**Foldable camera quadcopter drone: product brief**

**Who it is for**
- Beginners and families who want to fly, film and pack the aircraft in a small bag.
- It is a cheap product, and cost comes first after safety. The remote control is a separate project.

**Size and mass**
- Folded: within 150 × 95 × 95 mm.
- Open, with the rotors turning: within 360 × 320 mm.
- Take-off mass: under 250 g with battery, to stay in the lightest aircraft class.

**Flight**
- Hovers for 0.18 h (about 11 minutes) on one charge.
- Holds its position by itself indoors.
- Notices obstacles ahead, behind and on both sides.

**Camera**
- 720p live picture.
- The pilot tilts the view in flight, from at least 30° up to straight down.

**Handling**
- Folds and unfolds by hand, without tools or loose parts.
- Stays open at full power.
- The battery comes out without tools and goes in only one way up.
- The battery charges outside the aircraft through a standard USB-C socket.
- The owner can change a damaged rotor blade at home with a simple hand tool.

**Environment**
- Indoors, and outdoors in calm, dry weather.

**Volume**
- 200,000 a year. The choice of processes and suppliers is open.

**Design reasoning**

Axes: x to the aircraft's left, y to the tail, z up from the front feet.

**1. What the aircraft must carry**

I budget 190 g, which leaves 60 g under the limit.
- Hover thrust: 0.190 × 9.81 / 4 = 0.47 N a rotor.
- Full throttle: I estimate 6,100 rpm in hover and 8,500 rpm at most, so (8,500/6,100)² × 0.47 = 0.9 N. This sizes arms and hinges.
- Energy: I estimate 22 W in hover. For 0.18 h that is 4.0 Wh.

**2. Rotors: 130 mm, with hinged blades**

Large slow rotors save power. Ideal hover power rises as diameter falls, so 100 mm rotors would need about 22 × 1.3 = 29 W, or 5.1 Wh. The cell I can carry holds 4.4 Wh.

A one-piece 130 mm rotor is simpler. Laid along a folded front arm, though, it would reach y 108, and with the nose at y −80 the aircraft would be 188 mm long. So each blade turns on its own shoulder screw, 4.75 mm from the shaft. It swings out when the rotor spins and lies back along the arm when stowed. Blades are nylon (PA6), which bends before it breaks. Two hands of blade cancel the torque.

**3. Motors: direct-drive brushless**

Brushed motors with gears cost less, but brushes and gears wear. I buy a 1503 outrunner of 4,000 rpm a volt.
- Torque constant: 60 / (2π × 4,000) = 2.4 mN·m an ampere.
- Needed: about 5.3 mN·m in hover, and 5.3 × 1.94 = 10.3 mN·m at full throttle.
- Available: 6 mN·m lasting, and 12 mN·m at the controller's 5 A limit.

**4. Folding: two levels of arms on upright hinges**

With all arms on one level, a folded front motor would end 12 mm from the rear pivot. Its cup and the hub, with radii of 9.5 and 6 mm, need 15.5 mm. So the front arms sit at z 39 and the rear ones at z 17.8. The rear arms fold forward first, under the front ones. The highest point of their blades, at z 36.3, passes the front hinge lug at z 37.4 with 1.1 mm to spare, though play in the arm and blade hinges can take all of that if a blade tip is lifted. So the lug must rise or the rear arms sit lower before release. The front arms then fold back. Tilted hinges could also separate the arms, but would need angled mould slides.

**5. Keeping the arms open without a lock**

A lock is one more thing to forget. Instead, a sprung plunger in each arm's root presses on a groove in the hinge post. The groove lies 7° past the stop, so the nose rests on its flank and pushes the arm against the stop.
- Spring: 3.5 N/mm × 3 mm = 10.5 N.
- Torque: 10.5 N × 3.42 mm × cot 53° = 27 mN·m before friction, against a rotor's 12 mN·m peak.

The plunger is acetal because it slides on ABS. A knock can still fold an arm. That spares the arm, since it gives way, but in flight the aircraft then drops with its bare blades turning. So the flight controller must stop all four motors when the aircraft tips and the rotors don't right it, as when an arm gives way, or when a motor falls behind its set speed, as when a blade is blocked. Where to set these two limits, and whether the motors then stop before a blade can cut a finger, has to be tested. If they don't, the rotors need guards, which aren't in the model.

**6. Arms as covered channels**

Each arm is an ABS channel, 9.6 mm wide with 1.15 mm walls, open below for the plunger and three motor wires. A screwed cover closes it. At the rear arm's root the two side walls alone give 2 × 1.15 × 6.5² / 6 = 16 mm³. Thrust gives 0.9 N × 79.5 mm = 72 N·mm, so the stress is about 4.5 MPa, against a yield of about 40 MPa for ABS. A hard landing on the feet still has to be worked out.

The hub runs between plastic thrust faces with 0.05 mm of play at each. That lets a rear rotor move 0.1 / 11.2 × 85.5 = 0.8 mm up or down. Ball bearings would cost more and bring little to a joint moved by hand.

**7. Body: two shells and a belly cover**

The upper shell carries the front hinge posts, and the lower shell the rear ones. The opposite part closes each hinge, and its screw goes up into the post, so the screws that close the body also trap the arms. The waist is scooped for the folded front blades.

**8. Camera: one driven axis**

A two-axis gimbal would steady the picture better but needs another motor and more leads. One 2 g servo inside the pod turns it from 45° up to 90° down. Its output is pressed into a fixed drum, so the case turns with the pod. If all of an estimated 8 g pod hung at its face, it would need 0.078 N × 14.7 mm = 1.2 mN·m. The servo gives 10 mN·m lasting. The pod runs on 6 mm stub axles on both sides, so the spline carries no weight.

**9. Sensing**

Four infrared lamps, 90° apart in a turret, fire in turn, and one receiver listens. Four separate receivers would cost more. A well round the receiver hides it from the lamps. A downward flow camera and a barometer hold position.

**10. Battery and current**

One 1.2 Ah lithium polymer cell holds 3.7 × 1.2 = 4.4 Wh. Two cells in series would halve the current but need balancing.
- Hover draws 22 / 3.7 = 6 A. All loads together draw at most 21 A.
- The cell is rated 25 × 1.2 = 30 A and the blade connector 25 A.

The pack slides in at the tail. A latch holds it, and a rib on its lid sets which way up it goes. Charger and USB-C socket sit in the pack.

**11. Leads that bend**

Motor wires are 0.8 mm across and pass round each hub in a 1.1 mm way. A fork in the body grips them, so folding does not pull on the solder. The camera ribbon and servo lead arch over the yoke's bar to follow the tilt.

**Making, at 200,000 a year**
- Shells, arms, covers, pod, yoke, turret and battery case: injection-moulded ABS, walls mostly 1.1 to 1.3 mm, with 0.75° as the usual draft. Channels and open-backed shells keep most moulds to two plates.
- Lower shell: two slides, for the flanks over the rear hinges. Nose bezel: one slide, for both light windows. Yoke, turret base and battery tray: two slides each.
- Blades PA6, light strips PC, lenses acrylic, foot pads TPE, plungers acetal: all moulded.
- Blade screws: cold-headed steel, rolled thread, nickel plated. Each spare blade is packed with a new one that carries dry thread lock. Springs: coiled wire.
- Four circuit boards: FR4.
- Bought: motors, servo, cameras, video module, cell, connectors and standard screws.

**Assembly**
1. Screw the flight board into the lower shell from below. Set the light board on its pegs.
2. Fit motor, plunger, spring and cover to each arm. Place the front arms and solder their wires.
3. Build the turret on the upper shell, plug it in, close the shell and drive the front pivot and tail screws.
4. Glue the light strips into the bezel and screw it on.
5. Close the pod round camera and servo, hold it in the yoke, glue in the drums with their axles, and hook the yoke in from below.
6. Put on the rear arms and connect them on the board's open underside.
7. Fit the video module, flow camera and button to the belly cover, then close it.
8. Screw on the blades with thread lock. Slide in the welded battery pack.

For service, four screws free the belly cover, which opens the board's underside and releases the rear arms.

**Check against the brief**

| Target | Verdict |
|---|---|
| Folded 150 × 95 × 95 mm | Met: about 133 × 86 × 85 mm, blades laid along the arms |
| Open 360 × 320 mm | Met: 326 × 286 mm over the rotor discs |
| Under 250 g | To be weighed: the budget is 190 g |
| 0.18 h hover | To be tested: needs 4.0 of 4.4 Wh, so there is little reserve; if it falls short, the cell must grow |
| Position hold | To be tested |
| Obstacles on four sides | Four directions covered; range to be tested |
| 720p picture | Met by the bought camera; link to be tested |
| Tilt 30° up to 90° down | Met: 45° up to 90° down |
| Folding by hand | To be tested: works only with the rear arms first, and their blades can touch the front lugs if a tip is lifted, until that gap is widened |
| Open at full power | Met: 27 against 12 mN·m; wear to be tested |
| Battery without tools, one way up | Met: upside down, the 1.3 mm rib meets 0.35 mm of spare height; latch life to be tested |
| USB-C charging outside the aircraft | Met by the layout, with charger and socket in the pack; charging to be tested |
| Blade change | Met for the tool: one cross-head screw a blade, and each spare blade comes with a new screw that carries dry thread lock. An owner who puts the old screw back without fresh thread lock could still have a blade fly off. That stays open: the screw needs a lock that survives reuse, such as a nylon patch, which it doesn't have yet |
| Dry use | Met for dry air: vented and unsealed. Outdoors, obstacle sensing in sunlight and position hold in light wind are to be tested |
| Low cost | Not costed: parts, moulds and assembly must be priced before release |

Weak spots: heat in the motors, board and pack at 21 A is still to be tested. The plastic hinge faces will wear and the motor leads bend at each fold, so a test must show how many folds they last. On the ground the aircraft leans back about 2°, because its rear feet end 5.2 mm higher than the front ones.

To the buyer: the motor stop is a task for the flight controller's software, which the model doesn't include, and is untested. Please don't sell the aircraft until it has passed its test, and sell spare blades only with their new screws.

design.py (build123d, millimetres) builds the pieces and their assembly, and ends with product, the parts list, where each made piece names the folder of its shop programs. Its other words: bodies: what moves as one, the first standing still; joins: how the copies of a body hold; joints: a tree, each at 0 in the pose drawn; after: joints that move first; holds_by: the pair that keeps a setting, or hand, or load; stops: copies that meet at the end of a range; followers: pushed along until they touch; springs: their two ends; cables: drawn only; order: each copy with the way it comes from, and how far; show: about six seconds of the product at work; comes_out: pulls right out; limbs: a latch, tab or flap that bends as part of its piece; yearly: how many are made in a year; spec: the ratings, loads, sizes and flows of such a product; drives: what moves each axis; balances: it walks, flies, swims or balances. Part 1 of 3:

FILE: design.py
"""Folding camera quadcopter. The nose points to -y; the aircraft's left is +x."""

import math
from functools import cache

from build123d import *

# An outline is a list of corners (x, y) or (x, y, radius), counter-clockwise. Halves and pairs are given for +x.

# Mouldings and screws
WALL, THIN, RIB, DRAFT, SHUT_OFF, GAP = 1.3, 1.1, 1, 0.75, 3, 0.15
SCREW_D, SCREW_HEAD, SHORT, LONG = 1.7, 3.2, 5, 8  # tapping screws 1.7 x 5 and 1.7 x 8
PILOT, CLEAR, BOSS, HEAD_ROOM, HEAD_DEPTH = 1.4, 2.0, 3.8, 3.7, 1.6

# Axes
FRONT_PIVOT, FRONT_ANGLE, FRONT_LENGTH, FRONT_Z, FRONT_FOLD = (24.6, -38.5), -29, 82, 39, 115
REAR_PIVOT, REAR_ANGLE, REAR_LENGTH, REAR_Z, REAR_FOLD = (25.4, 32.5), 32, 85.5, 17.8, -119
TILT_Y, TILT_Z, TILT_RANGE = -65, 27, (-45, 90)
ROTOR_POSE = {"front left": 52, "front right": -43, "rear left": -50, "rear right": 49}

# Upper skin. Rows: y, crown z, then x and z of the crease, hollow, shoulder and flank.
HULL = [
    (-80, 55.4, 12.6, 54.7, 17.6, 53.8, 25.5, 53.0, 27.0, 50.0),
    (-72, 57.0, 12.8, 56.3, 17.4, 55.3, 25.5, 54.7, 27.0, 51.0),
    (-64, 58.0, 13.0, 57.5, 17.2, 56.0, 25.5, 56.4, 27.1, 52.0),
    (-56, 58.7, 13.2, 58.3, 17.1, 56.5, 25.0, 58.0, 27.3, 53.0),
    (-47, 59.2, 13.4, 58.9, 17.0, 57.1, 22.8, 60.2, 27.4, 53.0),
    (-35, 59.3, 13.7, 59.1, 17.0, 57.8, 22.4, 60.3, 27.2, 53.0),
    (-24, 59.1, 13.8, 58.9, 17.0, 58.3, 21.8, 59.6, 26.4, 53.0),
    (-10, 58.5, 13.0, 58.2, 16.2, 58.3, 20.0, 58.4, 23.8, 53.0),
    (5, 57.6, 12.2, 57.2, 14.8, 57.4, 18.6, 57.5, 21.4, 53.0),
    (18, 56.4, 11.7, 56.1, 14.0, 57.4, 18.2, 57.7, 20.7, 53.0),
    (27, 55.4, 11.6, 55.4, 13.8, 57.9, 18.3, 57.9, 20.9, 53.0),
    (48, 52.8, 10.9, 52.8, 13.2, 55.9, 18.2, 55.9, 20.7, 51.0),
]
HULL_BLENDS, HULL_FOOT = (9, 0, 2, 1.2, 2.4), 44  # crown, crease, hollow, shoulder, flank
NOSE_Y, TAIL_Y, NOSE_CORNER, NOSE_CHEEK = -77.6, 45.6, (10.4, -75.3), (26.7, -62.1)
PROW = [(0, NOSE_Y, 40), (*NOSE_CORNER, 6), (*NOSE_CHEEK, 4), (33, -40), (33, TAIL_Y - 2), (0, TAIL_Y + 0.4, 200)]
PROW_EDGE = [(53.2, 0.2), (54.6, 0.6), (55.7, 1.4), (56.7, 2.6), (60.5, 8)]  # z, set back
SCOOP = {
    45.5: [(33, -22), (29.5, -18.5), (25.8, -11), (23.4, -2), (22.2, 9), (21.8, 18), (22.6, 22.5), (26, 25.5)],
    53.0: [(30, -29), (23.8, -23.5), (21.0, -14.5), (18.6, -4), (17.1, 8), (16.5, 18), (17.6, 24.5), (22, 27.5)],
    62.0: [(26, -36), (18.5, -30), (14.6, -21), (12.6, -10), (11.4, 5), (10.6, 17), (11.2, 23), (15, 26)],
}
LEDGE, LEDGE_Z, LEDGE_FALL = [(18, -27), (24.7, -25.2, 2.2), (24.4, -18, 12), (21.4, -10)], 53.9, 15  # the step in the scoop's front end
SEAM = [(-90, 52.8), (-66.5, 46.8), (-30, 46.8), (-26, 49), (18, 49), (24, 46.8), (60, 46.8)]  # y, z where the shells meet
SEAM_Z = SEAM[1][1]
BEZEL_SEAM = [(0, -68.2, 40), (10.4, -66.9, 8), (24.6, -57.8, 3), (34, -47)]
EAR, EAR_TOP, EAR_BEVEL, EAR_BLEND = [(21, -46.8), (31.5, -46.2, 4.5), (31.5, -29.2, 3.5), (21, -27)], 51.5, 1.1, 1
TAIL_WELL, TAIL_WELL_Z = [(11.5, 25.6, 1.5), (10.3, 48)], 52.4
FINS, FIN_PITCH, FIN_W, FIN_TOP = 5, 3.8, 0.9, (55.1, 53)
LIGHT_IN, LIGHT_OUT, LIGHT_R = (12.9, 51.1), (24.7, 51.9), (1.2, 0.65)  # x, z of the strip's ends

# Lower shell and belly
RIM_Z, FLOOR_Z, FLOOR = 17.6, 29, 1.2
TUB = [(19, -37.3, 4.5), (19, 32), (18.3, 44.3, 2.5)]
THROAT_LOW = [(15, -47, 8), (26.4, -48.2, 2), (24.5, -31), (17, -25)]
THROAT_HIGH = [(15, -52, 8), (28, -52.5, 2), (26, -31), (17, -25)]
THROAT_Z, LUG = 37.4, 1.4
LUG_TAIL = [(22, -38.5), (30.4, -38.5), (32, -26.4, 3.5), (22, -27)]
BULGE = [(15, 13), (30.9, 26.4, 2), (31.3, 39.2, 2), (15, 45)]
BULGE_KNEE, BULGE_BLEND, BULGE_BEVEL, BULGE_ROOF = 26.4, 1.5, (2.6, 29.4), (8, 33.4)  # z and radius; set back and z
BAY = (14.6, -31.5, -21.2)  # wire opening ahead of the battery: half width, y from, y to
TAIL_SCREW, TAB_Z = (15.2, 30), 48.3
CHIN_Y = -74.6  # the flat on the chin's tip that keeps the gate's scar off the bezel
YOKE_SCREW, NOSE_SCREW, NOSE_SEAT = (8.3, -34.3), (6, -71), 0.8
BEZEL_RESTS, BEZEL_REST_Z = [(3, -67.9), (11, -66.4)], 53.2  # ribs under the hood that carry the bezel
WIRE_FORKS, FORK, FORK_SLOT, FORK_MOUTH = {"front": (11, -38.5), "rear": (12.5, 36)}, (3, 2.8), 0.72, (1.4, 0.6)  # they grip the motor wires; the mouth's width and depth
DISH, DISH_Z, BELLY = [(14, -32, 4), (14, 39.5, 4)], 11, 1.4
VENTS, VENT_PITCH, VENT_W, VENT_Y = 7, 2.8, 1.3, (-17, 0)
BRIDGE_VENTS = [(0, -25.5, 5, 7), (8.6, 21, 26, 2), (-8.6, 21, 26, 2)]  # under the motor bridges: x, y, length, slots
FLOW_Y, BUTTON_Y, BUTTON_SIZE, STEM_Y, BUTTON_SCREW_Y, DECK_Z = 8, 22.5, (10, 5), 16.7, 34, 16.2
VIDEO_SIZE, VIDEO_Y, VIDEO_SCREW = (23, 22), -10, (9.3, -19)

# Arms
ARM_W, ARM_WALL, ROOT_H, HUB_R, CUP_R, CUP_H = 9.6, 1.15, 6.5, 6, 9.5, 8.6
CUP_FLOOR, COVER, NECK_R = 4.5, 1.1, 12.3
DROP_AT, COVER_SCREWS, WIRE_PORT, PORT_SPAN = (19.5, 22), (30, 17), 150, 48  # screws: from the pivot and from the motor
POST_D, JOURNAL_D, JOURNAL, LEAD_IN, HUB_BOSS, HUB_ROOM = 5.6, 5.5, 1.3, 0.4, 7.6, 10  # the wires lie between the hub's boss and the edge of its room
HUB_PLAY, END_PLAY, SWING_ROOM, THRUST_R = 0.1, 0.05, 0.4, 5.8  # on the bore, at each thrust face, and over the beam
NOTCH, NOTCH_ANGLE, PAST_STOP, NOSE_R = 0.8, 120, 7, 1  # the groove lies past the stop, so that the plunger presses the arm against it
NOSE_AT = ((POST_D / 2 - NOTCH) * math.sin(math.radians(NOTCH_ANGLE / 2)) + NOSE_R) / math.sin(math.radians(NOTCH_ANGLE / 2 - PAST_STOP))
PLUNGER_W, PLUNGER_Z, PLUNGER_PLAY, PLUNGER_RAMP = 2.9, (1.25, 5.2), 0.1, 0.6
PLUNGER_STOP, PLUNGER_SHOULDER, PLUNGER_END, PLUNGER_PEG = 5, 5.4, 10.5, 2  # from the pivot; the stop keeps it in the arm until the post is there
SPRING_D, SPRING_WIRE, SPRING_COILS, SPRING_FITTED, SPRING_FREE = 2.8, 0.45, 9, 8, 11
LEG_TURN, PAD_H = -36, 1.5
LEG_TOP, LEG_TIP = [(1.7, -3.7, 1.5), (8.5, -4.2, 1.3), (9.4, 0, 9)], [(3.4, -2.8, 1.3), (7.9, -3.1, 1.3), (8.6, 0, 6)]
LEG_BORE = [(2.9, -2.5, 0.5), (7.2, -2.9, 0.5), (7.85, 0, 5)], [(4.4, -1.8, 0.4), (6.7, -2, 0.4), (7.3, 0, 4)]  # top and tip
FOOT_TOP, FOOT_TIP, FOOT_H = [(2.4, -3.4, 1.5), (8.0, -3.6, 1.5)], [(3.6, -2.5, 1.3), (7.6, -2.7, 1.3)], 10.6
# drop of the underside, where the ramp meets the front and the rear edge, top at s = 0, its rise along and across, wire side, leg
FRONT_ARM = dict(length=FRONT_LENGTH, drop=0, ramp=(13, 20.5), top=6.9, rise=0.044, cant=0.15, side=1, leg=(LEG_TOP, LEG_TIP, FRONT_Z - PAD_H), leg_turn=LEG_TURN)
REAR_ARM = dict(length=REAR_LENGTH, drop=2, ramp=(20, 9), top=7.1, rise=0.028, cant=-0.17, side=-1, leg=(FOOT_TOP, FOOT_TIP, FOOT_H), leg_turn=0)

# 1503 motor, from its mounting face
BELL_D, BELL_Z, BELL_WALL, BELL_TOP = 17.4, (4.4, 10.5), 0.35, 2
STATOR_D, STATOR_H, TEETH, POLES, AIR_GAP = 15, 3, 9, 12, 0.15
BASE_D, BASE_H, TUBE_D, TUBE_H, MOTOR_PCD, MOTOR_SCREW = 13.6, 1.8, 6.2, 7.9, 10, (1.6, 3)
MOTOR_HOLES, BELL_BOSS = [90, 180, 270], (4.2, 0.8)  # of four holes, the one over the leg stays empty; the blade screws' bosses
SHAFT_D, BEARING_D, BEARING_H, BEARING_Z = 2, 5, 2, (0.9, 5.9)  # MR52 bearings

# Blades. Rows: radius, then y and z of the leading and the trailing edge, thickness.
BLADE = [
    (6.2, -2.0, 4.1, 2.0, 3.0, 1.5),
    (10, -4.4, 4.7, 4.0, 2.3, 1.3),
    (13, -5.7, 5.1, 5.4, 1.5, 1.2),
    (17.5, -6.6, 5.2, 7.1, 0.7, 1.15),
    (24, -6.5, 5.0, 8.3, 0.2, 1.1),
    (36, -5.7, 4.5, 8.9, 0.3, 1.0),
    (48, -4.4, 4.0, 8.2, 0.8, 0.9),
    (58.5, -2.6, 3.7, 6.3, 1.5, 0.8),
    (65, -1.2, 3.5, 4.0, 2.3, 0.75),
]
BLADE_EDGE, CAMBER, HINGE_R, BLADE_HUB, BLADE_HUB_H = 0.65, 0.05, 4.75, 6.3, 4.9
COLLAR, HUB_EDGE = (1.6, 4.8, 2.2), 0.5  # where the hub swells into the blade: x, diameter and underside
BLADE_SWING, STOW_LINE, STOW_BLADES = (-124, 126), 100, (2, 6)  # hub to hub; the hinges' line and both blades against the arm when stowed
BLADE_ROOT_Z = (BLADE[0][2] + BLADE[0][4]) / 2
PIN_HEAD, PIN_HEAD_H, SHOULDER_D, SHOULDER_H, BLADE_PLAY = 4.2, 1.3, 2.7, 2.9, 0.2
PIN_CROSS = (2.1, 0.5, 0.9)  # span, arm and depth
PIN_THREAD, PIN_PITCH, PIN_RELIEF = (2, 2.7), 0.4, 0.45  # M2, its length and the counterbore for its run-out

# Camera pod, about the tilt axis: outlines in x and z at distances ahead of it
POD_FACE, POD_FACET, POD_BACK, POD_EDGE, WINDOW_EDGE = 14.7, 10.6, 11, 0.5, 0.3
POD_FRONT = [(9.5, -16.6, 2.0), (8.9, -3.5), (11.0, 11.5, 2.6)]
POD_BODY = [(11.5, -16.9, 1.6), (12.0, -3.5), (12.3, 11.8, 3.4)]
POD_REAR = [(9.8, -12.5, 1.6), (10.4, -3.5), (10.6, 10, 3.4)]
UPPER_WINDOW, UPPER_DEPTH, UPPER_LENS = [(7.5, -2.9, 1.8), (9.9, 10.7, 1.6)], 1.2, (2.6, 4.3)
LOWER_WINDOW, LOWER_DEPTH, LOWER_LENS = [(7.3, -15.3, 1.5), (7.8, -4.4, 1.2)], 2.0, (0, -10)
FASCIA, LENS_D, LENS_DOME, POD_SCREW, POD_CABLE = 1, 7, 0.7, (5.2, 7.6), (4.3, -6, -2)  # screws and cable window, which passes the servo's plug
LENS_R = LENS_D / 2 - 0.1
CAMERA_W, CAMERA_BARREL, CAMERA_L, APERTURE, CAMERA_LIP = 8, 3.5, 6.5, 5.6, 0.7  # lens and barrel bear on the two sides of the lip
LENS_AHEAD = POD_FACE - LOWER_DEPTH - FASCIA - CAMERA_LIP
SERVO, AXLE_D = (-6, 9, 8.2, -12, 4), 6  # x from, x to, depth, z from, z to
SPLINE_D, SPLINE_ROOT, SPLINE_TEETH, SPLINE_END = 3.2, 2.8, 15, 13  # the micro servo's output spline
DRUM_R, DRUM_X, DRUM_FACE_R = 9.3, (13.4, 17.3, 19), 7.6
YOKE_BAR, YOKE_Z, YOKE_NECK = (-46.7, -45.4), (18.9, 33), 12.5
YOKE_WALL, YOKE_TOP, YOKE_HOOK = 1.4, 28, 1.9

# Turret. Rows of the head: y, half width below and above, z of the edge and of the crown.
SEAT_Z, NECK_Z, HEAD_Z = 58.6, 65, 71
SKIRT = [(0, -39.7), (13.3, -39.1, 4.2), (13.3, -8.8, 3.5), (0, -8.3)]
NECK = [(0, -36.6), (8.2, -36.1, 2.2), (8.2, -13.5, 2.2), (0, -13.0)]
HEAD = [(-46, 13.5, 11.0, 82.5, 83.5), (-37, 13.1, 10.8, 82.2, 83.1), (-26, 12.4, 9.9, 81.0, 81.9), (-14, 10.9, 8.3, 79.0, 79.7), (-1, 7.9, 5.9, 76.1, 76.6)]
HEAD_FRONT, HEAD_LEAN, HEAD_REAR, HEAD_BOW = -43.6, 5, -3.2, 3.4
HEAD_FLOOR = [(0, -43.5, 34), (12.9, -40.5, 1.2), (11.6, -20, 60), (8.2, -3.6, 1.5), (0, -3.2)]
HEAD_ROOT, HEAD_EDGE = [(0, -36, 34), (7.5, -35.2, 1.2), (7.7, -22, 60), (7.3, -14.2, 1.5), (0, -13.7)], 0.7
EYE_Z, EYE_SILL, EYE_W, FRONT_EYE, SIDE_EYE, REAR_EYE = 75.9, 73.3, 4.2, -40.5, (10.5, -31.3), -11.2  # emitters flush, so that the cap drops over them
DOME_Y, DOME_D, DOME_TOP = -26, 5, 84.9
DOME_FLANGE, WELL_D, WELL_WALL = 5.8, 6.4, 0.9  # the well hides the receiver from the emitters
CAP_SCREW, DECK_SCREWS, TURRET_LEAD = (5, -20.4), (-31.5, -17.8), (0.9, 1.8)  # the lead's four holes lie about the receiver
PLUG_WAY = (3.6, 7.4)  # passes the turret's plug
TURRET_BOARD, TURRET_BOARD_Z = [(9.6, -36.6, 1.5), (8.2, -14.2, 1.5)], 72
EMITTER_D, EMITTER_L, EMITTER_BEND, LEAD_PITCH, LEAD_HOLE = 3, 5.2, 1.2, 2.54, 0.9  # T-1 lamps

# Boards and battery
VOLTS, MOTOR_AMPS, PEAK_AMPS = 3.7, 5, 21  # a motor at its peak torque; four of them and all the rest
FLIGHT_BOARD, FLIGHT_Z, FLIGHT_T, SMALL_T, BOARD_HOLE = [(17, -31.5, 2), (17, 25.5, 2)], 25, 1.0, 0.8, 2.0
BOARD_SCREWS, HEAD_CLEAR, WIRE_HOLE, ANTENNA = [(13.3, -7.7), (13.3, 6.7)], 4.7, 0.6, (-14.6, -2.2)
PHASE_X, PHASE_Y, PHASE_HOLE, PHASE_WIRE = (7.9, 10.5, 13.1), {"front": -24, "rear": 23}, 0.9, 0.8
PLUGS = {"turret": (-8, -28.2, 4), "light": (0.2, -28.2, 2), "servo": (7.8, -28.2, 3), "video": (0, 20.2, 4)}  # x, y, ways: JST SH; the last two face the belly
TURRET_WIRES = [("+3V0", "red"), ("GND", "black"), ("TURRET_RX", "yellow"), ("TURRET_TX", "white")]  # pins 1 to 4 at both ends of the lead
POWER_BODY = (4.4, -24.7, -21.2)  # half width, y from, y to
POWER_Y, POWER_PITCH, POWER_PIN, POWER_Z, BAROMETER = -23, 5, 1.5, 36, (11.5, 0)
SWITCH_H, KEY_GAP, KEY_STROKE, KEY_PROUD, KEY_ROOT = 1.6, 0.25, 0.65, 0.4, 31  # a B3U-1000P, which closes in 0.15
LIGHT_BOARD, LIGHT_BOARD_Z = [(8.2, -73.6, 1), (20.2, -63.7, 1), (20.2, -59.5, 1)], 50.2
LIGHT_LEAD, LIGHT_LEAD_Y, LIGHT_PEG, PEG_D = 1.25, -61.8, (8, -62), 1.5
PACK_Y, PACK_Z, PACK_WALL, PACK_LEAD = (-21, 52), (30.25, 46.5), 1.2, 0.8
PACK = [(16, PACK_Y[0], 1.8), (16, PACK_Y[1] - 4.5, 3), (8, PACK_Y[1], 12)]
PACK_KEY, GRIP_Y, GRIP_H = (10.2, 11.4, 1.3), (47, 49, 51), 0.6  # the rib that lets it in one way up: x from, x to, height; ridges for finger and thumb
DIRECTOR = (0.6, 0.3)  # the ridge on the tray's rim that the ultrasonic weld melts: width, height
TRAY_RIM = PACK_Z[1] - PACK_WALL - 0.1  # the melt fills what is left under the lid
LATCH_W, LATCH_T, LATCH_ROOT, LATCH_BARB, LATCH_PLAY, LATCH_SWING = 14, 1.8, 30.5, 1.1, 0.6, 5.2
LATCH_RIBS, LATCH_RIB_H = (LATCH_ROOT - 9, LATCH_ROOT - RIB), 2.4  # across the lid, under the tongue's root
CELL, CELL_Y, CELL_LEADS = (28, 48, 10), 22.3, [((-7, -16.9), 1.7), ((-7.2, -13), 1.7), ((-13, -15), 0.6)]  # plus, minus (18 AWG) and thermistor: hole and its size
CHARGE_BOARD, CHARGER_Z, SOCKET_Y, CHARGE_LAMP_X = [(14.4, -19.5, 1), (14.4, -3.4, 1)], 32.9, -16, -11
USB_Y, USB_H, USB_PLUG = -12.9, 3.2, (12.4, 6.5)  # USB-C: the receptacle's height and the largest plug body


# Outlines and plain features

def tan(angle):
    return math.tan(math.radians(angle))


def polar(radius, angle, about=(0, 0)):
    return about[0] + radius * math.cos(math.radians(angle)), about[1] + radius * math.sin(math.radians(angle))


def both(half):
    """The whole outline from its +x half."""
    return [*half, *((-p[0], *p[1:]) for p in reversed(half) if p[0])]


def across(half):
    """The whole outline from its -y half."""
    return [*half, *((p[0], -p[1], *p[2:]) for p in reversed(half) if p[1])]


def rect(x0, x1, y0, y1, radius=0):
    return [(x0, y0, radius), (x1, y0, radius), (x1, y1, radius), (x0, y1, radius)]


def corners(points):
    """Each corner with the unit ways to its neighbours, and its radius."""
    at = [Vector(p[0], p[1]) for p in points]
    return [(p, (at[k - 1] - p).normalized(), (at[(k + 1) % len(at)] - p).normalized(), (*points[k], 0)[2]) for k, p in enumerate(at)]


def inset(points, by):
    """The outline moved inward."""
    moved = []
    for p, back, on, radius in corners(points):
        a, b = Vector(back.Y, -back.X), Vector(-on.Y, on.X)
        p += (a + b) * (by / (1 + a.dot(b)))
        moved.append((p.X, p.Y, radius and max(radius - math.copysign(1, on.cross(back).Z) * by, 0.25)))
    return moved


def outline(points, z=0, plane=Plane.XY, blended=False):
    """A closed wire with round corners; blended corners run out over their third number instead."""
    turns = []
    for p, back, on, radius in corners(points):
        half = math.radians(back.get_angle(on)) / 2
        run = radius if blended else radius / math.tan(half)
        a, b = p + back * run, p + on * run
        if radius and blended:
            turns.append((a, b, Edge.make_bezier(a, p, b)))
        else:
            turns.append((a, b, radius and Edge.make_three_point_arc(a, p + (back + on).normalized() * (radius / math.sin(half) - radius), b)))
    edges = []
    for (_, b, arc), (a, _, _) in zip(turns, turns[1:] + turns[:1]):
        edges += [*([arc] if arc else []), Edge.make_line(b, a)]
    return Wire(edges).moved(plane.offset(z).location)


def tower(*levels, plane=Plane.XY, ruled=True):
    """A loft through (height, outline) levels."""
    return Solid.make_loft([outline(points, z, plane) for z, points in levels], ruled)


def prism(points, z0, z1, plane=Plane.XY):
    return Solid.extrude(Face(outline(points, z0, plane)), plane.z_dir * (z1 - z0))


def drafted(points, root, tip, draft=DRAFT, plane=Plane.XY):
    """A block that has this outline at its root and narrows to its tip."""
    return tower((root, points), (tip, inset(points, abs(tip - root) * tan(draft))), plane=plane)


def rib(points, root, tip, plane=Plane.XY):
    """A block that has this outline at its tip and widens to its root."""
    return drafted(points, tip, root, -DRAFT, plane)


def cone(at, z0, z1, d0, d1, plane=Plane.XY):
    base = Plane(plane.from_local_coords((*at, z0)), plane.x_dir, plane.z_dir * math.copysign(1, z1 - z0))
    return Solid.make_cylinder(d0 / 2, abs(z1 - z0), base) if d0 == d1 else Solid.make_cone(d0 / 2, d1 / 2, abs(z1 - z0), base)


def rod(at, z0, z1, d, plane=Plane.XY):
    return cone(at, z0, z1, d, d, plane)


def post(at, root, tip, d=BOSS, plane=Plane.XY):
    """A drafted boss or core pin, d across at its tip."""
    return cone(at, root, tip, d + 2 * abs(tip - root) * tan(DRAFT), d, plane)


def pilot(at, mouth, floor, plane=Plane.XY):
    """The tapered hole that a tapping screw forms its thread in."""
    return cone(at, mouth, floor, PILOT, PILOT - 2 * abs(floor - mouth) * tan(0.6), plane)


def box(x0, x1, y0, y1, z0, z1):
    return Solid.make_box(x1 - x0, y1 - y0, z1 - z0, Plane((x0, y0, z0)))


def rounded(solid, *levels, axis=Axis.Z):
    """The solid with its edges at each (height, radius) rounded."""
    for height, radius in levels:
        solid = solid.fillet(radius, [edge for edge in solid.edges() if all(abs((edge @ t).dot(axis.direction) - height) < 1e-3 for t in (0, 0.5, 1))])
    return solid


def pair(*solids):
    return [s for solid in solids for s in (solid, solid.mirror(Plane.YZ))]


def mirrored(shape, about=Plane.XZ):
    with BuildPart() as part:
        mirror(shape, about=about)
    return part.part


def sides(at):
    return [(at[0], at[1]), (-at[0], at[1])]


def even(rows, count):
    """Rows at even steps, on curves that pass through the given ones and never overshoot them."""
    rates = [[(v - u) / (b[0] - a[0]) for u, v in zip(a, b)] for a, b in zip(rows, rows[1:])]
    slopes = [rates[0], *([2 * p * q / (p + q) if p * q > 0 else 0 for p, q in zip(a, b)] for a, b in zip(rates, rates[1:])), rates[-1]]
    out = []
    for i in range(count):
        s = rows[0][0] + i * (rows[-1][0] - rows[0][0]) / (count - 1)
        k = min(sum(row[0] <= s for row in rows), len(rows) - 1) - 1
        h = rows[k + 1][0] - rows[k][0]
        t = (s - rows[k][0]) / h
        out.append([(1 + 2 * t) * (1 - t) ** 2 * a + t * (1 - t) ** 2 * h * p + t * t * (3 - 2 * t) * b + t * t * (t - 1) * h * q
                    for a, b, p, q in zip(rows[k], rows[k + 1], slopes[k], slopes[k + 1])])
    return out


CUT, KEEP = Mode.SUBTRACT, Mode.INTERSECT
ON_FLOOR = (Align.CENTER, Align.CENTER, Align.MIN)


# The body's skin. "deep" gives the surface that lies so far under it.

@cache
def under_seam(lift=0):
    return prism([(SEAM[0][0], -20), (SEAM[-1][0], -20), *((y, z + lift) for y, z in reversed(SEAM))], -60, 60, Plane.YZ)


@cache
def hull(deep=0):
    """Hood, shoulders, deck and tail pods, with the nose's and tail's faces and the scooped waist."""
    with BuildPart() as part:
        sections = []
        for y, crown, *p in even(HULL, 20):
            half = [(p[6] + (p[7] - HULL_FOOT) * tan(2), HULL_FOOT), *((p[2 * k], p[2 * k + 1], HULL_BLENDS[k + 1]) for k in (3, 2, 1, 0)), (0, crown, HULL_BLENDS[0])]
            moved = [(x, z, blend and blend * (1 - deep / 3)) for (x, z, _), (_, _, blend, *_) in zip(inset(both(half), deep), ((*q, 0) for q in both(half)))]
            sections.append(outline(moved, -y, Plane.XZ, blended=True))
        add(Solid.make_loft(sections))
        prow = inset(both(PROW), deep)
        edge = [(z - deep * back / (back + 1), inset(prow, back)) for z, back in PROW_EDGE]
        add(tower((HULL_FOOT - 1, prow), edge[0]) + tower(*edge[:-1], ruled=False) + tower(*edge[-2:]), mode=KEEP)
        ledge = drafted(inset(LEDGE, deep), LEDGE_Z - deep, HULL_FOOT - 2, -LEDGE_FALL).rotate(Axis((0, LEDGE[1][1], LEDGE_Z), (1, 0, 0)), -LEDGE_FALL)
        add(pair(scoop(deep) - ledge), mode=CUT)
    return part.part


def scoop(deep):
    levels = []
    for z, points in SCOOP.items():
        line = [(x, y, z - 0.45 * deep) for x, y, _ in inset([*reversed(points), (40, points[0][1] - 4), (40, points[-1][1] + 3)], -deep)][:len(points)]
        far = [(45, line[-1][1], line[0][2]), (45, line[0][1], line[0][2])]
        levels.append(Wire([Edge.make_spline(line, parameters=[0, 0.6, 1.4, 2.6, 4, 5.3, 6.4, 7.2]), *(Edge.make_line(a, b) for a, b in zip([line[-1], *far], [*far, line[0]]))]))
    return Solid.make_loft(levels)


@cache
def skin(deep=0):
    """The hull with the ears over the front hinges and the well between the tail pods."""
    with BuildPart() as part:
        add(hull(deep))
        ear, top = inset(EAR, deep), EAR_TOP - deep
        block = tower((HULL_FOOT + 2, ear), (top - EAR_BEVEL, inset(ear, 0.15)), (top, inset(ear, EAR_BEVEL)))
        add(pair(block if deep else rounded(block, (top - EAR_BEVEL, EAR_BLEND), (top, EAR_BLEND))))
        add(drafted(inset(both(TAIL_WELL), -deep), TAIL_WELL_Z - deep, 60, -3), mode=CUT)
    return part.part


def nose(gap):
    """All that lies ahead of the bezel's seam."""
    return drafted(inset(both([(34, -90), *reversed(BEZEL_SEAM)]), gap), 40, 62, math.copysign(DRAFT, gap))


def turret_seat(grow):
    return inset(both(SKIRT), -grow)


def pivot_post(at, root, arm_z, angle, fold):
    """The post that an arm turns on, with its thrust ring, and a V groove for the detent a little past each end of the swing."""
    tip, top, past = arm_z + JOURNAL, arm_z + ROOT_H + END_PLAY, math.copysign(PAST_STOP, fold)
    with BuildPart() as part:
        add([post(at, root, tip + LEAD_IN, POST_D), cone(at, tip + LEAD_IN, tip, POST_D, POST_D - 2 * LEAD_IN)])
        flank = (NOTCH + 0.3) * tan(NOTCH_ANGLE / 2)
        vee = [(POST_D / 2 - NOTCH, 0), (POST_D / 2 + 0.3, -flank), (POST_D / 2 + 0.3, flank)]
        for turn in (angle - past, angle + fold + past):
            add(rib(inset(vee, -0.02), tip - 0.1, top).moved(Pos(*at) * Rot(0, 0, turn)), mode=CUT)
        add(post(at, root, top, 2 * THRUST_R) - cone(at, top, root, 2 * (THRUST_R - RIB), 2 * (THRUST_R - RIB - (root - top) * tan(DRAFT))))
        for turn in (0, 90):
            add(rib(rect(RIB / 2 - THRUST_R, THRUST_R - RIB / 2, -RIB / 2, RIB / 2), root, top).moved(Pos(*at) * Rot(0, 0, turn)))
        add(pilot(at, tip, root), mode=CUT)
    return part.part


def make_upper_shell():
    tops = SEAT_Z + 1.5
    with BuildPart() as inner:
        add(pair(pivot_post(FRONT_PIVOT, tops, FRONT_Z, FRONT_ANGLE, FRONT_FOLD)))
        add(pair(post(TAIL_SCREW, tops, TAB_Z + FLOOR) - pilot(TAIL_SCREW, TAB_Z + FLOOR, tops)))
        add(pair(rib(rect(8, 8 + RIB, -8, 20), tops, PACK_Z[1] + 0.3)))  # battery guides
        add(box(-40, 40, -60, 60, 30, HULL_FOOT + 4) + skin(WALL / 2), mode=KEEP)
    with BuildPart() as rests:
        add(pair(*(box(x - RIB / 2, x + RIB / 2, y - 2, y + 5, BEZEL_REST_Z, tops) for x, y in BEZEL_RESTS)))
        add(skin(WALL / 2), mode=KEEP)
        add(nose(-GAP) - skin(WALL).moved(Pos(0, 0, -0.1)), mode=CUT)
    with BuildPart() as part:
        add(skin())
        add([skin(WALL), under_seam(), nose(-GAP / 3)], mode=CUT)
        add([inner.part, rests.part])
        add(prism(turret_seat(0.5), SEAT_Z - WALL, SEAT_Z - 0.4))
        add(prism(turret_seat(GAP), SEAT_Z - 0.5, SEAT_Z))
        add(prism(turret_seat(GAP), SEAT_Z, SEAT_Z + 3), mode=CUT)
        fin = prism([(TAIL_WELL[0][1] - 0.6, TAIL_WELL_Z - 1), (TAIL_Y - 0.4, TAIL_WELL_Z - 1), (TAIL_Y - 0.5, FIN_TOP[1]), (TAIL_WELL[0][1] - 0.6, FIN_TOP[0])], -2, 2, Plane.YZ)
        fin &= rib(rect(-FIN_W / 2, FIN_W / 2, 20, 50), TAIL_WELL_Z - 0.5, FIN_TOP[0] + 0.5)
        with GridLocations(FIN_PITCH, 0, FINS, 1):
            add(fin)
        add([*(rod((0, y), 55, 60, CLEAR) for y in DECK_SCREWS), rod((0, sum(DECK_SCREWS) / 2), 55, 60, PLUG_WAY[1]), key_way()], mode=CUT)
    return part.part


def key_way(grow=0):
    """The notch in the tail for the battery's key."""
    x0, x1, height = PACK_KEY
    return rib(inset(rect(x0 - 0.45, x1 + 0.45, TAIL_Y - 4, TAIL_Y + 2), -grow), SEAM_Z - 1, PACK_Z[1] + height + 0.4 + grow)


def light_face():
    """The plane of the nose's left cheek, looking inward."""
    way = Vector(*NOSE_CHEEK) - Vector(*NOSE_CORNER)
    lean = math.degrees(math.atan(PROW_EDGE[0][1] / (PROW_EDGE[0][0] - HULL_FOOT + 1)))
    return Plane(Plane((*NOSE_CORNER, HULL_FOOT - 1), way, Vector(-way.Y, way.X, 0)).location * Rot(-lean, 0, 0))


def light_slab(near, far):
    return prism(rect(-10, 40, -20, 20), near, far, light_face())


def light_window(grow=0, trim=0):
    """The strip's tapering outline, drawn along y."""
    with BuildPart() as part:
        with BuildSketch(Plane.XZ.offset(55)):
            ends = [(Vector(*LIGHT_IN), LIGHT_R[0] + grow), (Vector(*LIGHT_OUT) - Vector(trim, 0), LIGHT_R[1] + grow)]
            up = (ends[1][0] - ends[0][0]).normalized().rotate(Axis.Z, 90)
            Polygon(*(c + up * (r * s) for s, two in ((-1, ends), (1, ends[::-1])) for c, r in two), align=None)
            for centre, radius in ends:
                with Locations(centre):
                    Circle(radius)
        extrude(amount=25)
    return part.part


def make_nose_bezel():
    top = LIGHT_BOARD_Z + SMALL_T
    with BuildPart() as part:
        add(hull())
        add(nose(GAP / 3), mode=KEEP)
        add([hull(WALL), under_seam()], mode=CUT)
        add(pair((post(NOSE_SCREW, 60, top) & hull(WALL / 2)).solid()))
        add(pair(pilot(NOSE_SCREW, top, top + 4)), mode=CUT)
        add(pair((light_window() & light_slab(-1, WALL + 0.25)).solid()), mode=CUT)
    return part.part


def make_left_light_strip():
    with BuildPart() as part:
        add(light_window(-0.05) & light_slab(0.05, WALL + 0.5))
        add(light_window(0.3, 1.4) & light_slab(WALL + 0.03, WALL + 1.1))
    return part.part


def make_right_light_strip():
    return mirrored(make_left_light_strip(), Plane.YZ)


def swing(at, angle, fold, z0, z1, grow=0):
    """The room that an arm's root sweeps, open toward z1. Its two ends are the stops."""
    low, high = sorted((angle, angle + fold))
    start, end = polar(ARM_W / 2 + grow, low - 90, at), polar(ARM_W / 2 + grow, high + 90, at)
    fan = [start, polar(13, low, start), polar(19, (low + high) / 2, at), polar(16 if fold < 0 else 13, high, end), end]
    if fold < 0:
        fan[1] = polar(19, low, start)
    return drafted(fan, z0, z1, -0.6) + post(at, z1, z0, 2 * (HUB_R + 0.3 + grow))


def tub(deep, z0, z1):
    points = inset(both(TUB), deep)
    return drafted(inset(points, -(z0 - RIM_Z) * tan(0.6)), z0, z1, -0.6)


def throat(deep, top):
    low, high = (inset(both(half), deep) for half in (THROAT_LOW, THROAT_HIGH))
    return tower((THROAT_Z + deep * LUG / WALL, low), (SEAM_Z, high), (top, inset(high, -0.2)))


def bulge(deep):
    points = inset(BULGE, deep)
    shifted = lambda by: [(max(x, BULGE[0][0] + deep - 0.2) if k in (1, 2) else points[k][0], y, r) for k, (x, y, r) in enumerate(inset(points, by))]
    bevel = shifted(BULGE_BEVEL[0])
    roof = [(x - BULGE_ROOF[0] * (k in (1, 2)), y + (1, -2.5, 2, -1.2)[k], r) for k, (x, y, r) in enumerate(bevel)]
    blend = [(BULGE[0][0] + 3 if k in (1, 2) else x, y + (2, -0.5, 0, -0.6)[k], r) for k, (x, y, r) in enumerate(roof)]
    block = tower((RIM_Z - deep, inset(points, -0.12 if deep else 0.15)), (BULGE_KNEE - deep / 2, points), (BULGE_BEVEL[1] - deep * 0.8, bevel), (BULGE_ROOF[1] - deep * 0.8, roof),
                  *([] if deep else [(BULGE_ROOF[1] + 3, blend)]))
    return block if deep else rounded(block, (BULGE_KNEE, BULGE_BLEND))


def battery_mouth(grow=0):
    """The opening in the tail, with a ramp on its sill."""
    half, sill, edge = PACK[0][0] + 0.3, FLOOR_Z + FLOOR - grow, TUB[-1][1] + 0.1
    ramp = prism([(edge - 1.2, sill), (edge + 0.6, sill - 0.9), (edge + 0.6, sill)], -half - grow, half + grow, Plane.YZ)
    return drafted(inset(rect(-half, half, 42, 50), -grow), sill, 53, -SHUT_OFF) + ramp


def tab_shaft(grow=0):
    """The way up to a tail screw, through the battery floor."""
    (x, y), low = TAIL_SCREW, FLOOR_Z - 2
    lean = (TAB_Z - low) * tan(SHUT_OFF)
    return tower((low, inset(rect(x - 3 - lean, 17.9, y - 3 - lean, y + 1.8 + lean), -grow)), (TAB_Z + grow, inset(rect(x - 3, 17.65, y - 3, y + 1.8), -grow)))


def wire_fork(end, root, tip):
    (x, y), (w, t) = WIRE_FORKS[end], FORK
    slot = tower(*((tip + math.copysign(deep, root - tip), rect(x - w, x + w, y - wide / 2, y + wide / 2)) for wide, deep in ((FORK_MOUTH[0], 0), (FORK_SLOT, FORK_MOUTH[1]), (FORK_SLOT, 3.3))))
    return rib(rect(x - w / 2, x + w / 2, y - t / 2, y + t / 2), root, tip) - slot


def journal(at, arm_z):
    """The lower end of a pivot on its thrust face, and the seat of the screw in it."""
    top, seat = arm_z + JOURNAL, arm_z + JOURNAL - 1.2
    pin = [rod(at, arm_z - 1, top - LEAD_IN, JOURNAL_D), cone(at, top - LEAD_IN, top, JOURNAL_D, JOURNAL_D - 2 * LEAD_IN)]
    return rod(at, arm_z - 1, arm_z - END_PLAY, 2 * THRUST_R - 0.4) + pin, [rod(at, arm_z - 3, seat, HEAD_ROOM), rod(at, seat, seat + 2, CLEAR)]


def make_lower_shell():
    deck, rear_top = FLOOR_Z + FLOOR, REAR_Z + ROOT_H + SWING_ROOM
    with BuildPart() as ledge:  # chin and lip, inside the upper shell's rim
        add(hull(WALL + GAP))
        add(under_seam(FLOOR), mode=KEEP)
        add([under_seam(), drafted(rect(-12, 12, NOSE_Y, CHIN_Y), SEAM_Z + 1, SEAM[0][1], -DRAFT)], mode=CUT)
    with BuildPart() as part:
        add([tub(0, RIM_Z, 52), throat(0, 52)])
        add(under_seam(), mode=KEEP)
        add(ledge.part)
        add(pair(bulge(0), rod(FRONT_PIVOT, THROAT_Z, THROAT_Z + LUG, 2 * HUB_R), prism(LUG_TAIL, THROAT_Z, THROAT_Z + LUG)))
        add([tub(WALL + 0.4, deck, 53), throat(WALL + 0.7, 53)], mode=CUT)
        add(drafted(inset(both(TUB), WALL), RIM_Z, FLOOR_Z), mode=CUT)

        # hinges, with a strut behind each stop
        add(pair(drafted([(14.5, -47.6), (17, -48.2), (25.5, -45.4), (25, -43.9)], THROAT_Z + LUG, SEAM_Z - 1)))
        add(pair(swing(FRONT_PIVOT, FRONT_ANGLE, FRONT_FOLD, THROAT_Z + LUG, 53)), mode=CUT)
        add(pair(swing(REAR_PIVOT, REAR_ANGLE, REAR_FOLD, rear_top, RIM_Z - 1)), mode=CUT)
        add(pair((bulge(WALL) - tub(-0.05, RIM_Z - 2, 52)).solid(), drafted(rect(16, 22, 24, 39), RIM_Z - 1, FLOOR_Z - 1.5)), mode=CUT)
        add(pair((rib(rect(18, 27.4, 39.2, 40.5), BULGE_KNEE + 2, RIM_Z) - swing(REAR_PIVOT, REAR_ANGLE, REAR_FOLD, rear_top, RIM_Z - 1)) & bulge(WALL / 2)))
        add(pair((pivot_post(REAR_PIVOT, BULGE_ROOF[1], REAR_Z, REAR_ANGLE, REAR_FOLD) & bulge(WALL / 2)).solid()))
        boss, holes = journal(FRONT_PIVOT, FRONT_Z)
        add(pair(boss))
        add(pair(*holes), mode=CUT)

        # battery bay
        add(battery_mouth(), mode=CUT)
        add(pair(*(drafted(rect(PACK[0][0] + 0.15, 18.3, y - 0.7, y + 0.7), deck - 0.5, 45) for y in (-12, 4, 20))))
        add(pair(drafted(rect(14.6, 18.3, PACK_Y[0] - 1.2, PACK_Y[0]), deck - 1, deck + 3, 0.1)))
        add([prism(room, FLOOR_Z - 1, deck + 1) for room in (rect(-BAY[0], BAY[0], BAY[1], BAY[2], 1), rect(-3.6, 3.6, BAY[1], PACK_Y[0] + 6.6, 1))], mode=CUT)
        add(prism(rect(-POWER_BODY[0] - 1.5, POWER_BODY[0] + 1.5, POWER_BODY[1] - 1.5, POWER_BODY[2]), FLOOR_Z, deck + 1))  # the collar that backs the battery plug
        add(prism(rect(-POWER_BODY[0] - GAP, POWER_BODY[0] + GAP, POWER_BODY[1] - GAP, POWER_BODY[2] + GAP), FLOOR_Z - 1, deck + 2), mode=CUT)
        add(pair(prism(rect(TAIL_SCREW[0] - 2.7, 18.2, TAIL_SCREW[1] - 2.7, TAIL_SCREW[1] + 1.8), TAB_Z - 1, TAB_Z + FLOOR)))
        add(pair(tab_shaft(), rod(TAIL_SCREW, TAB_Z - 1, TAB_Z + 2, CLEAR)), mode=CUT)

        # board and yoke bosses, cable ways, the light board's pegs and the nose screws
        add(pair(*(post(at, FLOOR_Z + 0.5, FLIGHT_Z) for at in BOARD_SCREWS), post(YOKE_SCREW, FLOOR_Z + 0.5, YOKE_Z[0], 4)))
        add(pair(*(pilot(at, FLIGHT_Z, deck) for at in BOARD_SCREWS), pilot(YOKE_SCREW, YOKE_Z[0], FLOOR_Z - 1)), mode=CUT)
        add([box(-YOKE_NECK - GAP, YOKE_NECK + GAP, -39, -35, RIM_Z - 1, YOKE_Z[0]), drafted(rect(-5, 5, -39, -35), RIM_Z, 24)], mode=CUT)
        add(pair(drafted(rect(YOKE_NECK - YOKE_WALL - GAP, YOKE_NECK + GAP, -39, -35), RIM_Z, YOKE_TOP + 0.2)), mode=CUT)
        add(pair(wire_fork("front", THROAT_Z + LUG, FRONT_Z + 6), wire_fork("rear", FLOOR_Z + 0.5, REAR_Z + 2)))
        peg_top = LIGHT_BOARD_Z + SMALL_T + 1.2
        add(pair(rod(LIGHT_PEG, SEAM_Z + 0.5, LIGHT_BOARD_Z, 2.8), rod(LIGHT_PEG, LIGHT_BOARD_Z, peg_top - 0.6, PEG_D), cone(LIGHT_PEG, peg_top - 0.6, peg_top, PEG_D, 1)))
        add(pair((rod(NOSE_SCREW, SEAM_Z, LIGHT_BOARD_Z, 5.6) - under_seam(0.5)).solid()))
        add(pair(rod(NOSE_SCREW, SEAM_Z, LIGHT_BOARD_Z - NOSE_SEAT, HEAD_ROOM), rod(NOSE_SCREW, SEAM_Z, LIGHT_BOARD_Z, CLEAR)), mode=CUT)
    return part.part


def dish(deep, top):
    points = inset(both(DISH), deep)
    return tower((DISH_Z + deep, inset(points, 1.6)), (RIM_Z - BELLY + deep / 3, points), (top, inset(points, -0.1)))


def button_outline(grow):
    w, h = BUTTON_SIZE[0] / 2 + grow, BUTTON_SIZE[1] / 2 + grow
    return rect(-w, w, BUTTON_Y - h, BUTTON_Y + h, h - 0.2)


def camera_seat(root):
    """A collar for a camera's barrel and two cheeks that clock its square body. The camera looks along +z from its lens."""
    half = CAMERA_W / 2 + 0.03
    cheek = rib(rect(half + 0.06, half + THIN, 0.5 - half, half - 0.5), root, -CAMERA_BARREL - 1.8)
    return rod((0, 0), root, 1 - CAMERA_BARREL, LENS_D + 2.3) + pair(cheek)


def make_belly_cover():
    floor, under = DISH_Z + 1.2, RIM_Z - BELLY
    with BuildPart() as part:
        add(tower((under, inset(both(TUB), 0.7)), (under + 0.7, inset(both(TUB), 0.02)), (RIM_Z, both(TUB))))
        add(pair(tower((under, inset(BULGE, 0.6)), (RIM_Z, inset(BULGE, 0.15)))))
        add(dish(0, RIM_Z - 0.3))
        add(dish(1.2, RIM_Z + 1), mode=CUT)
        add(pair(prism(rect(16.5, TUB[0][0] - WALL - GAP, -28, 14), RIM_Z - 0.5, RIM_Z + 1.5)))  # locating lips
        boss, holes = journal(REAR_PIVOT, REAR_Z)
        add(pair(boss, rod(YOKE_SCREW, under - HEAD_DEPTH, under + 0.8, HEAD_ROOM + 1.9)))
        add(pair(*holes, rod(YOKE_SCREW, under - HEAD_DEPTH, under, HEAD_ROOM), rod(YOKE_SCREW, under, RIM_Z, CLEAR)), mode=CUT)
        screws = [*sides(VIDEO_SCREW), (0, BUTTON_SCREW_Y)]
        add([*(post(at, floor - 0.5, DECK_Z) for at in screws), camera_seat(0.5).moved(Pos(0, FLOW_Y, floor) * Rot(180, 0, 0))])
        add([pilot(at, DECK_Z, floor - 0.5) for at in screws], mode=CUT)
        add([rod((0, FLOW_Y), floor, floor + 3, LENS_D + 0.1), cone((0, FLOW_Y), DISH_Z, floor, 6, 4.5)], mode=CUT)
        add(prism(button_outline(0.25), DISH_Z - 1, floor + 1), mode=CUT)
        with BuildSketch(Plane.XY.offset(DISH_Z)):
            with Locations((0, sum(VENT_Y) / 2 + 1)), GridLocations(VENT_PITCH, 0, VENTS, 1):
                SlotOverall(VENT_Y[1] - VENT_Y[0], VENT_W, rotation=90)
            for x, y, length, slots in BRIDGE_VENTS:
                with Locations((x, y)), GridLocations(VENT_PITCH, 0, slots, 1):
                    SlotOverall(length, VENT_W, rotation=90)
        extrude(amount=2, mode=CUT)
    return part.part


def make_power_button():
    with BuildPart() as part:
        add([prism(rect(-2, 2, STEM_Y, BUTTON_SCREW_Y, 1), DECK_Z, DECK_Z + 1), prism(rect(-5.2, 5.2, STEM_Y - 1.8, BUTTON_Y, 1.5), DECK_Z, DECK_Z + 1)])
        add([prism(button_outline(0.6), DECK_Z, DECK_Z + 1), rod((0, BUTTON_SCREW_Y), DECK_Z, DECK_Z + 1, 5)])
        add(rib(button_outline(0), DECK_Z + 0.5, DISH_Z - KEY_PROUD))
        add(post((0, STEM_Y), DECK_Z + 0.5, FLIGHT_Z - FLIGHT_T - SWITCH_H - KEY_GAP, 2.8))
        add(pair(prism([(STEM_Y - 0.5, DECK_Z + 0.5), (BUTTON_Y + 2, DECK_Z + 0.5), (BUTTON_Y + 2, DECK_Z + 1.6), (STEM_Y + 2, DECK_Z + 2.8), (STEM_Y - 0.5, DECK_Z + 2.8)], 4.1, 4.1 + RIB, Plane.YZ)))
        add([rib(button_outline(-1), DECK_Z + 4, DISH_Z + 0.8), rod((0, BUTTON_SCREW_Y), DECK_Z, DECK_Z + 1, CLEAR)], mode=CUT)
    return part.part


# Arms lie along +x from their pivot, with the root's underside on z = 0. The right ones are mirrored.

def keyhole(length, deep, z):
    """Hub, beam and motor cup in plan."""
    with BuildSketch() as plan:
        Circle(HUB_R - deep)
        with Locations((length, 0)):
            Circle(CUP_R - deep)
        Rectangle(length, ARM_W - 2 * deep, align=(Align.MIN, Align.CENTER))
        waist = [v for v in plan.vertices() if abs(abs(v.Y) - ARM_W / 2 + deep) < 1e-4]
        fillet([v for v in waist if v.X < length / 2], 2 + deep)
        waist = [v for v in plan.vertices() if abs(abs(v.Y) - ARM_W / 2 + deep) < 1e-4]
        fillet([v for v in waist if v.X > length / 2], 4 + deep)
    return plan.face().moved(Pos(0, 0, z))

def under_arm(arm, lift=0):
    """All that lies under the arm's underside."""
    line = [(-20, lift), (DROP_AT[0] + lift / 2, lift), (DROP_AT[1] + lift / 2, lift - arm["drop"]), (120, lift - arm["drop"])] if arm["drop"] else [(-20, lift), (120, lift)]
    return prism([(-20, -60), (120, -60), *reversed(line)], -30, 30, Plane.XZ)


def arm_body(arm, deep=0):
    length, rim = arm["length"], CUP_H - arm["drop"]
    with BuildPart() as top:
        roof = Plane((0, 0, arm["top"] - deep), z_dir=(-arm["rise"], -arm["cant"], 1))
        front, rear = ((s + deep / 2, t * ARM_W / 2) for s, t in zip(arm["ramp"], (-1, 1)))
        edge = [(front[0] + (rear[0] - front[0]) * k, front[1] + ARM_W * k) for k in (1.5, -0.5)]
        ramp = lambda ahead: [*((s + ahead, t) for s, t in edge), (length - 4, edge[1][1]), (length - 4, edge[0][1])]
        add(tower((ROOT_H - deep - 2, ramp(-2)), (ROOT_H - deep + 6, ramp(6))))
        split(bisect_by=roof, keep=Keep.BOTTOM)
        add(cone((length, 0), rim - deep, rim - deep + 6, 2 * NECK_R + deep, 2 * NECK_R + deep + 6), mode=CUT)
        add([box(-10, length + 12, -12, 12, -6, ROOT_H - deep), box(length - NECK_R - 1, length + 12, -12, 12, -6, rim - deep)])
    with BuildPart() as part:
        extrude(keyhole(length, deep, -3), amount=16, taper=DRAFT)
        add(top.part, mode=KEEP)
        if not deep:
            for side in (-1, 1):
                t = side * (ARM_W / 2 - 0.5)
                bevel = Plane((0, t, arm["top"] + arm["cant"] * t), (1, 0, arm["rise"]), Vector(-arm["rise"], side, 1))
                add(box(ROOT_H, length - NECK_R + 1, -1.5, 1.5, 0, 1).moved(bevel.location), mode=CUT)
    return part.part


def wire_ports(arm, grow=0):
    """The ways of the motor's wires into the cup and out of the hub."""
    length, low = arm["length"], -arm["drop"]
    cup = tower((low, rect(length - 13, length - 6.5 + grow, -2.6 - grow, 2.6 + grow)), (low + CUP_H - ARM_WALL + grow, rect(length - 13, length - 7.9 + grow, -2.4 - grow, 2.4 + grow)))
    sector = [polar(HUB_BOSS / 2 + 0.6, -PORT_SPAN / 2), polar(HUB_R + 2, -PORT_SPAN / 2), polar(HUB_R + 2, PORT_SPAN / 2), polar(HUB_BOSS / 2 + 0.6, PORT_SPAN / 2)]
    hub = drafted(inset(sector, -grow), -1, ROOT_H - ARM_WALL + grow - 0.05, 2)
    return [cup, hub.rotate(Axis.Z, WIRE_PORT * arm["side"])]


def hub_bore(grow=0):
    """It tapers with the post."""
    return post((0, 0), ROOT_H + 1, -1, POST_D + HUB_PLAY - 2 * (1 + JOURNAL + LEAD_IN) * tan(DRAFT) + 2 * grow)


def cover_screws(arm):
    return [(COVER_SCREWS[0], 0), (arm["length"] - COVER_SCREWS[1], 0)]


def build_arm(arm):
    length, low, ceiling = arm["length"], -arm["drop"], ROOT_H - ARM_WALL
    seat, land = PLUNGER_END + SPRING_FITTED, low + HEAD_DEPTH + THIN
    lane, neck = (PLUNGER_W + PLUNGER_PLAY) / 2, NOSE_R + PLUNGER_PLAY / 2
    with BuildPart() as room:
        add([arm_body(arm, ARM_WALL), cone((0, 0), -1, ceiling, HUB_ROOM, HUB_ROOM - 2 * (ceiling + 1) * tan(0.6))])
        add(rod((length, 0), low + CUP_FLOOR - 1.2, 20, 2 * CUP_R), mode=CUT)
    with BuildPart() as part:
        add(arm_body(arm))
        add([room.part, post((length, 0), 20, low + CUP_FLOOR, 2 * (CUP_R - ARM_WALL) - 0.4)], mode=CUT)

        # hub, detent channel and screw bosses
        add(post((0, 0), ceiling + 0.5, 0, HUB_BOSS))
        add(rib(rect(2.5, seat + THIN, -lane - RIB, lane + RIB), ROOT_H + 2, COVER) & arm_body(arm, ARM_WALL / 2))
        webs = [rib(rect(3.3, HUB_R - 0.6, -0.6, 0.6), ceiling + 0.5, COVER + 0.1).rotate(Axis.Z, -arm["side"] * turn) for turn in (45, 85, 125, 165)]
        add([*webs, *(rib(rect(s, s + THIN, *sorted((-arm["side"] * 2, -arm["side"] * 4.1))), ceiling + 0.5, COVER + 0.1) for s in (6, 9))])
        channel = across([(2, -neck), (PLUNGER_STOP, -neck), (PLUNGER_STOP, -lane), (seat, -lane)])
        add([hub_bore(), drafted(channel, ceiling, -0.1, -0.6)], mode=CUT)
        add([post(at, arm["top"] + arm["rise"] * at[0] - 0.7, land) for at in cover_screws(arm)])
        add([pilot(at, land, land + SHORT - THIN + 0.5) for at in cover_screws(arm)], mode=CUT)
        add([*wire_ports(arm), under_arm(arm)], mode=CUT)

        # the leg, cored through the cup's floor, and the motor's holes
        add([leg(arm), leg_root(arm, CUP_FLOOR - 0.6) & arm_body(arm, ARM_WALL / 2), rib(rect(7.4, CUP_R, -3.3, 3.3), CUP_FLOOR - 0.6, 0).moved(leg_place(arm)) & arm_body(arm, ARM_WALL / 2)])
        holes = [rod((0, 0), 0, 20, SHAFT_D + 0.8), *(rod(polar(MOTOR_PCD / 2, turn), 0, 20, MOTOR_SCREW[0] + 0.3) for turn in MOTOR_HOLES)]
        add([leg_bore(arm), *(hole.moved(leg_place(arm)) for hole in holes)], mode=CUT)
    return part.part


def leg_place(arm):
    return Pos(arm["length"], 0, -arm["drop"]) * Rot(0, 0, arm["leg_turn"])


def leg(arm):
    """The front leg or the rear foot."""
    top, tip, height = arm["leg"]
    return tower((0, across(top)), (-height, across(tip))).moved(leg_place(arm))


def leg_root(arm, height, grow=0):
    return drafted(inset(across(arm["leg"][0]), -grow), 0, height, -DRAFT).moved(leg_place(arm))


def leg_bore(arm, grow=0):
    """The leg is open at its tip for the pad; the foot is shut."""
    top, tip, height = arm["leg"]
    bore = [across(half) for half in LEG_BORE] if arm is FRONT_ARM else [inset(across(top), THIN), inset(across(tip), THIN)]
    return tower((CUP_FLOOR, inset(bore[0], -grow)), (-height if arm is FRONT_ARM else WALL - height - grow, inset(bore[1], -grow))).moved(leg_place(arm))


def build_cover(arm):
    low = -arm["drop"]
    with BuildPart() as part:
        extrude(keyhole(arm["length"], ARM_WALL + 0.2, -3), amount=6)
        add(under_arm(arm, COVER), mode=KEEP)
        add([under_arm(arm), box(-10, HUB_BOSS / 2 + 0.3, -10, 10, -5, 5)], mode=CUT)
        add([rod(at, low + 0.5, low + HEAD_DEPTH + THIN, HEAD_ROOM + 1.9) for at in cover_screws(arm)])
        add([leg_root(arm, COVER + 1, 0.25), box(5.5, 12, -7, 7, 0, COVER + 1).moved(leg_place(arm))], mode=CUT)
        add([hole for at in cover_screws(arm) for hole in (rod(at, low - 1, low + HEAD_DEPTH, HEAD_ROOM), rod(at, low, low + 4, CLEAR))], mode=CUT)
    return part.part


@cache
def make_front_left_arm():
    return build_arm(FRONT_ARM)


def make_front_right_arm():
    return mirrored(make_front_left_arm())


@cache
def make_rear_left_arm():
    return build_arm(REAR_ARM)


def make_rear_right_arm():
    return mirrored(make_rear_left_arm())


@cache
def make_front_left_cover():
    return build_cover(FRONT_ARM)


def make_front_right_cover():
    return mirrored(make_front_left_cover())


def make_rear_cover():
    return build_cover(REAR_ARM)


def make_foot_pad():
    with BuildPart() as part:
        add(drafted(inset(across(LEG_TIP), 0.25), PAD_H, 0, 5))
        plug = across(LEG_BORE[1])  # with a bead that the leg squeezes
        add(tower(*((PAD_H + z, inset(plug, -over)) for z, over in ((0, 0.05), (1.6, 0.05), (2, 0.25), (3.5, -0.15)))))
    return part.part


def make_detent_plunger():
    (low, high), tip, half = PLUNGER_Z, NOSE_AT - NOSE_R, PLUNGER_W / 2
    with BuildPart() as part:
        with BuildSketch(Plane.XY.offset(low)):
            with Locations((NOSE_AT, 0)):
                Circle(NOSE_R)
            Polygon(*across([(NOSE_AT, -NOSE_R), (PLUNGER_SHOULDER, -NOSE_R), (PLUNGER_SHOULDER, -half), (PLUNGER_END, -half)]), align=None)
        extrude(amount=high - low)
        add(box(0, POST_D / 2 + 0.5, -half, half, 0, JOURNAL + 0.6), mode=CUT)  # the nose passes over the journal
        add(prism([(tip - 0.2, high - PLUNGER_RAMP - 0.2), (tip + PLUNGER_RAMP, high), (tip - 0.2, high)], -half, half, Plane.XZ), mode=CUT)  # the post's tip pushes it back
        add(cone((0, sum(PLUNGER_Z) / 2), PLUNGER_END, PLUNGER_END + PLUNGER_PEG, 1.8, 1.5, Plane.YZ))
    return part.part


def make_detent_spring():
    with BuildPart() as part:
        Cylinder(SPRING_D / 2, SPRING_FITTED, align=ON_FLOOR)
        Cylinder(SPRING_D / 2 - SPRING_WIRE, SPRING_FITTED, align=ON_FLOOR, mode=CUT)
    return part.part


# The bought motor, on its mounting face, with its wires toward -x

def make_motor_base():
    with BuildPart() as part:
        Cylinder(BASE_D / 2, BASE_H, align=ON_FLOOR)
        Cylinder(TUBE_D / 2, TUBE_H, align=ON_FLOOR)
        add([rod((0, 0), 0, TUBE_H, BEARING_D - 0.8), rod((0, 0), 0, BEARING_Z[0] + BEARING_H, BEARING_D), rod((0, 0), BEARING_Z[1], TUBE_H, BEARING_D)], mode=CUT)
        with PolarLocations(MOTOR_PCD / 2, 4):
            Cylinder(MOTOR_SCREW[0] / 2, BASE_H, align=ON_FLOOR, mode=CUT)
    return part.part


def make_motor_stator():
    with BuildPart() as part:
        with BuildSketch(Plane.XY.offset(BELL_Z[0])):
            Circle(STATOR_D / 2)
            Circle(STATOR_D / 2 - 0.6, mode=CUT)
            with PolarLocations(STATOR_D / 2, TEETH, 180 / TEETH):
                Rectangle(2, 1.2, mode=CUT)
            Circle(TUBE_D / 2 + 0.8)
            with PolarLocations(STATOR_D / 2 - 2.3, TEETH):
                Rectangle(4, 1.2)
            Circle(TUBE_D / 2, mode=CUT)
        extrude(amount=STATOR_H)
    return part.part


def make_motor_winding():
    low, high = BELL_Z[0], BELL_Z[0] + STATOR_H
    coil = tower((4.1, rect(-1.2, 1.2, low - 0.6, high + 0.6, 0.7)), (6.5, rect(-1.9, 1.9, low - 0.9, high + 0.9, 1.1)), plane=Plane.YZ)
    coil -= prism(rect(-0.6, 0.6, low, high), 3, 8, Plane.YZ)
    with BuildPart() as part:
        with PolarLocations(0, TEETH):
            add(coil)
        add(rod((0, 0), low - 1.1, low - 0.4, 10.6) - rod((0, 0), 0, high, 9.2))
    return part.part


def make_motor_bearing():
    with BuildPart() as part:
        Cylinder(BEARING_D / 2, BEARING_H, align=ON_FLOOR)
        Cylinder(SHAFT_D / 2, BEARING_H, align=ON_FLOOR, mode=CUT)
        add([rod((0, 0), z, z + 0.15, BEARING_D - 0.9) - rod((0, 0), z, z + 0.15, SHAFT_D + 0.8) for z in (0, BEARING_H - 0.15)], mode=CUT)
    return part.part
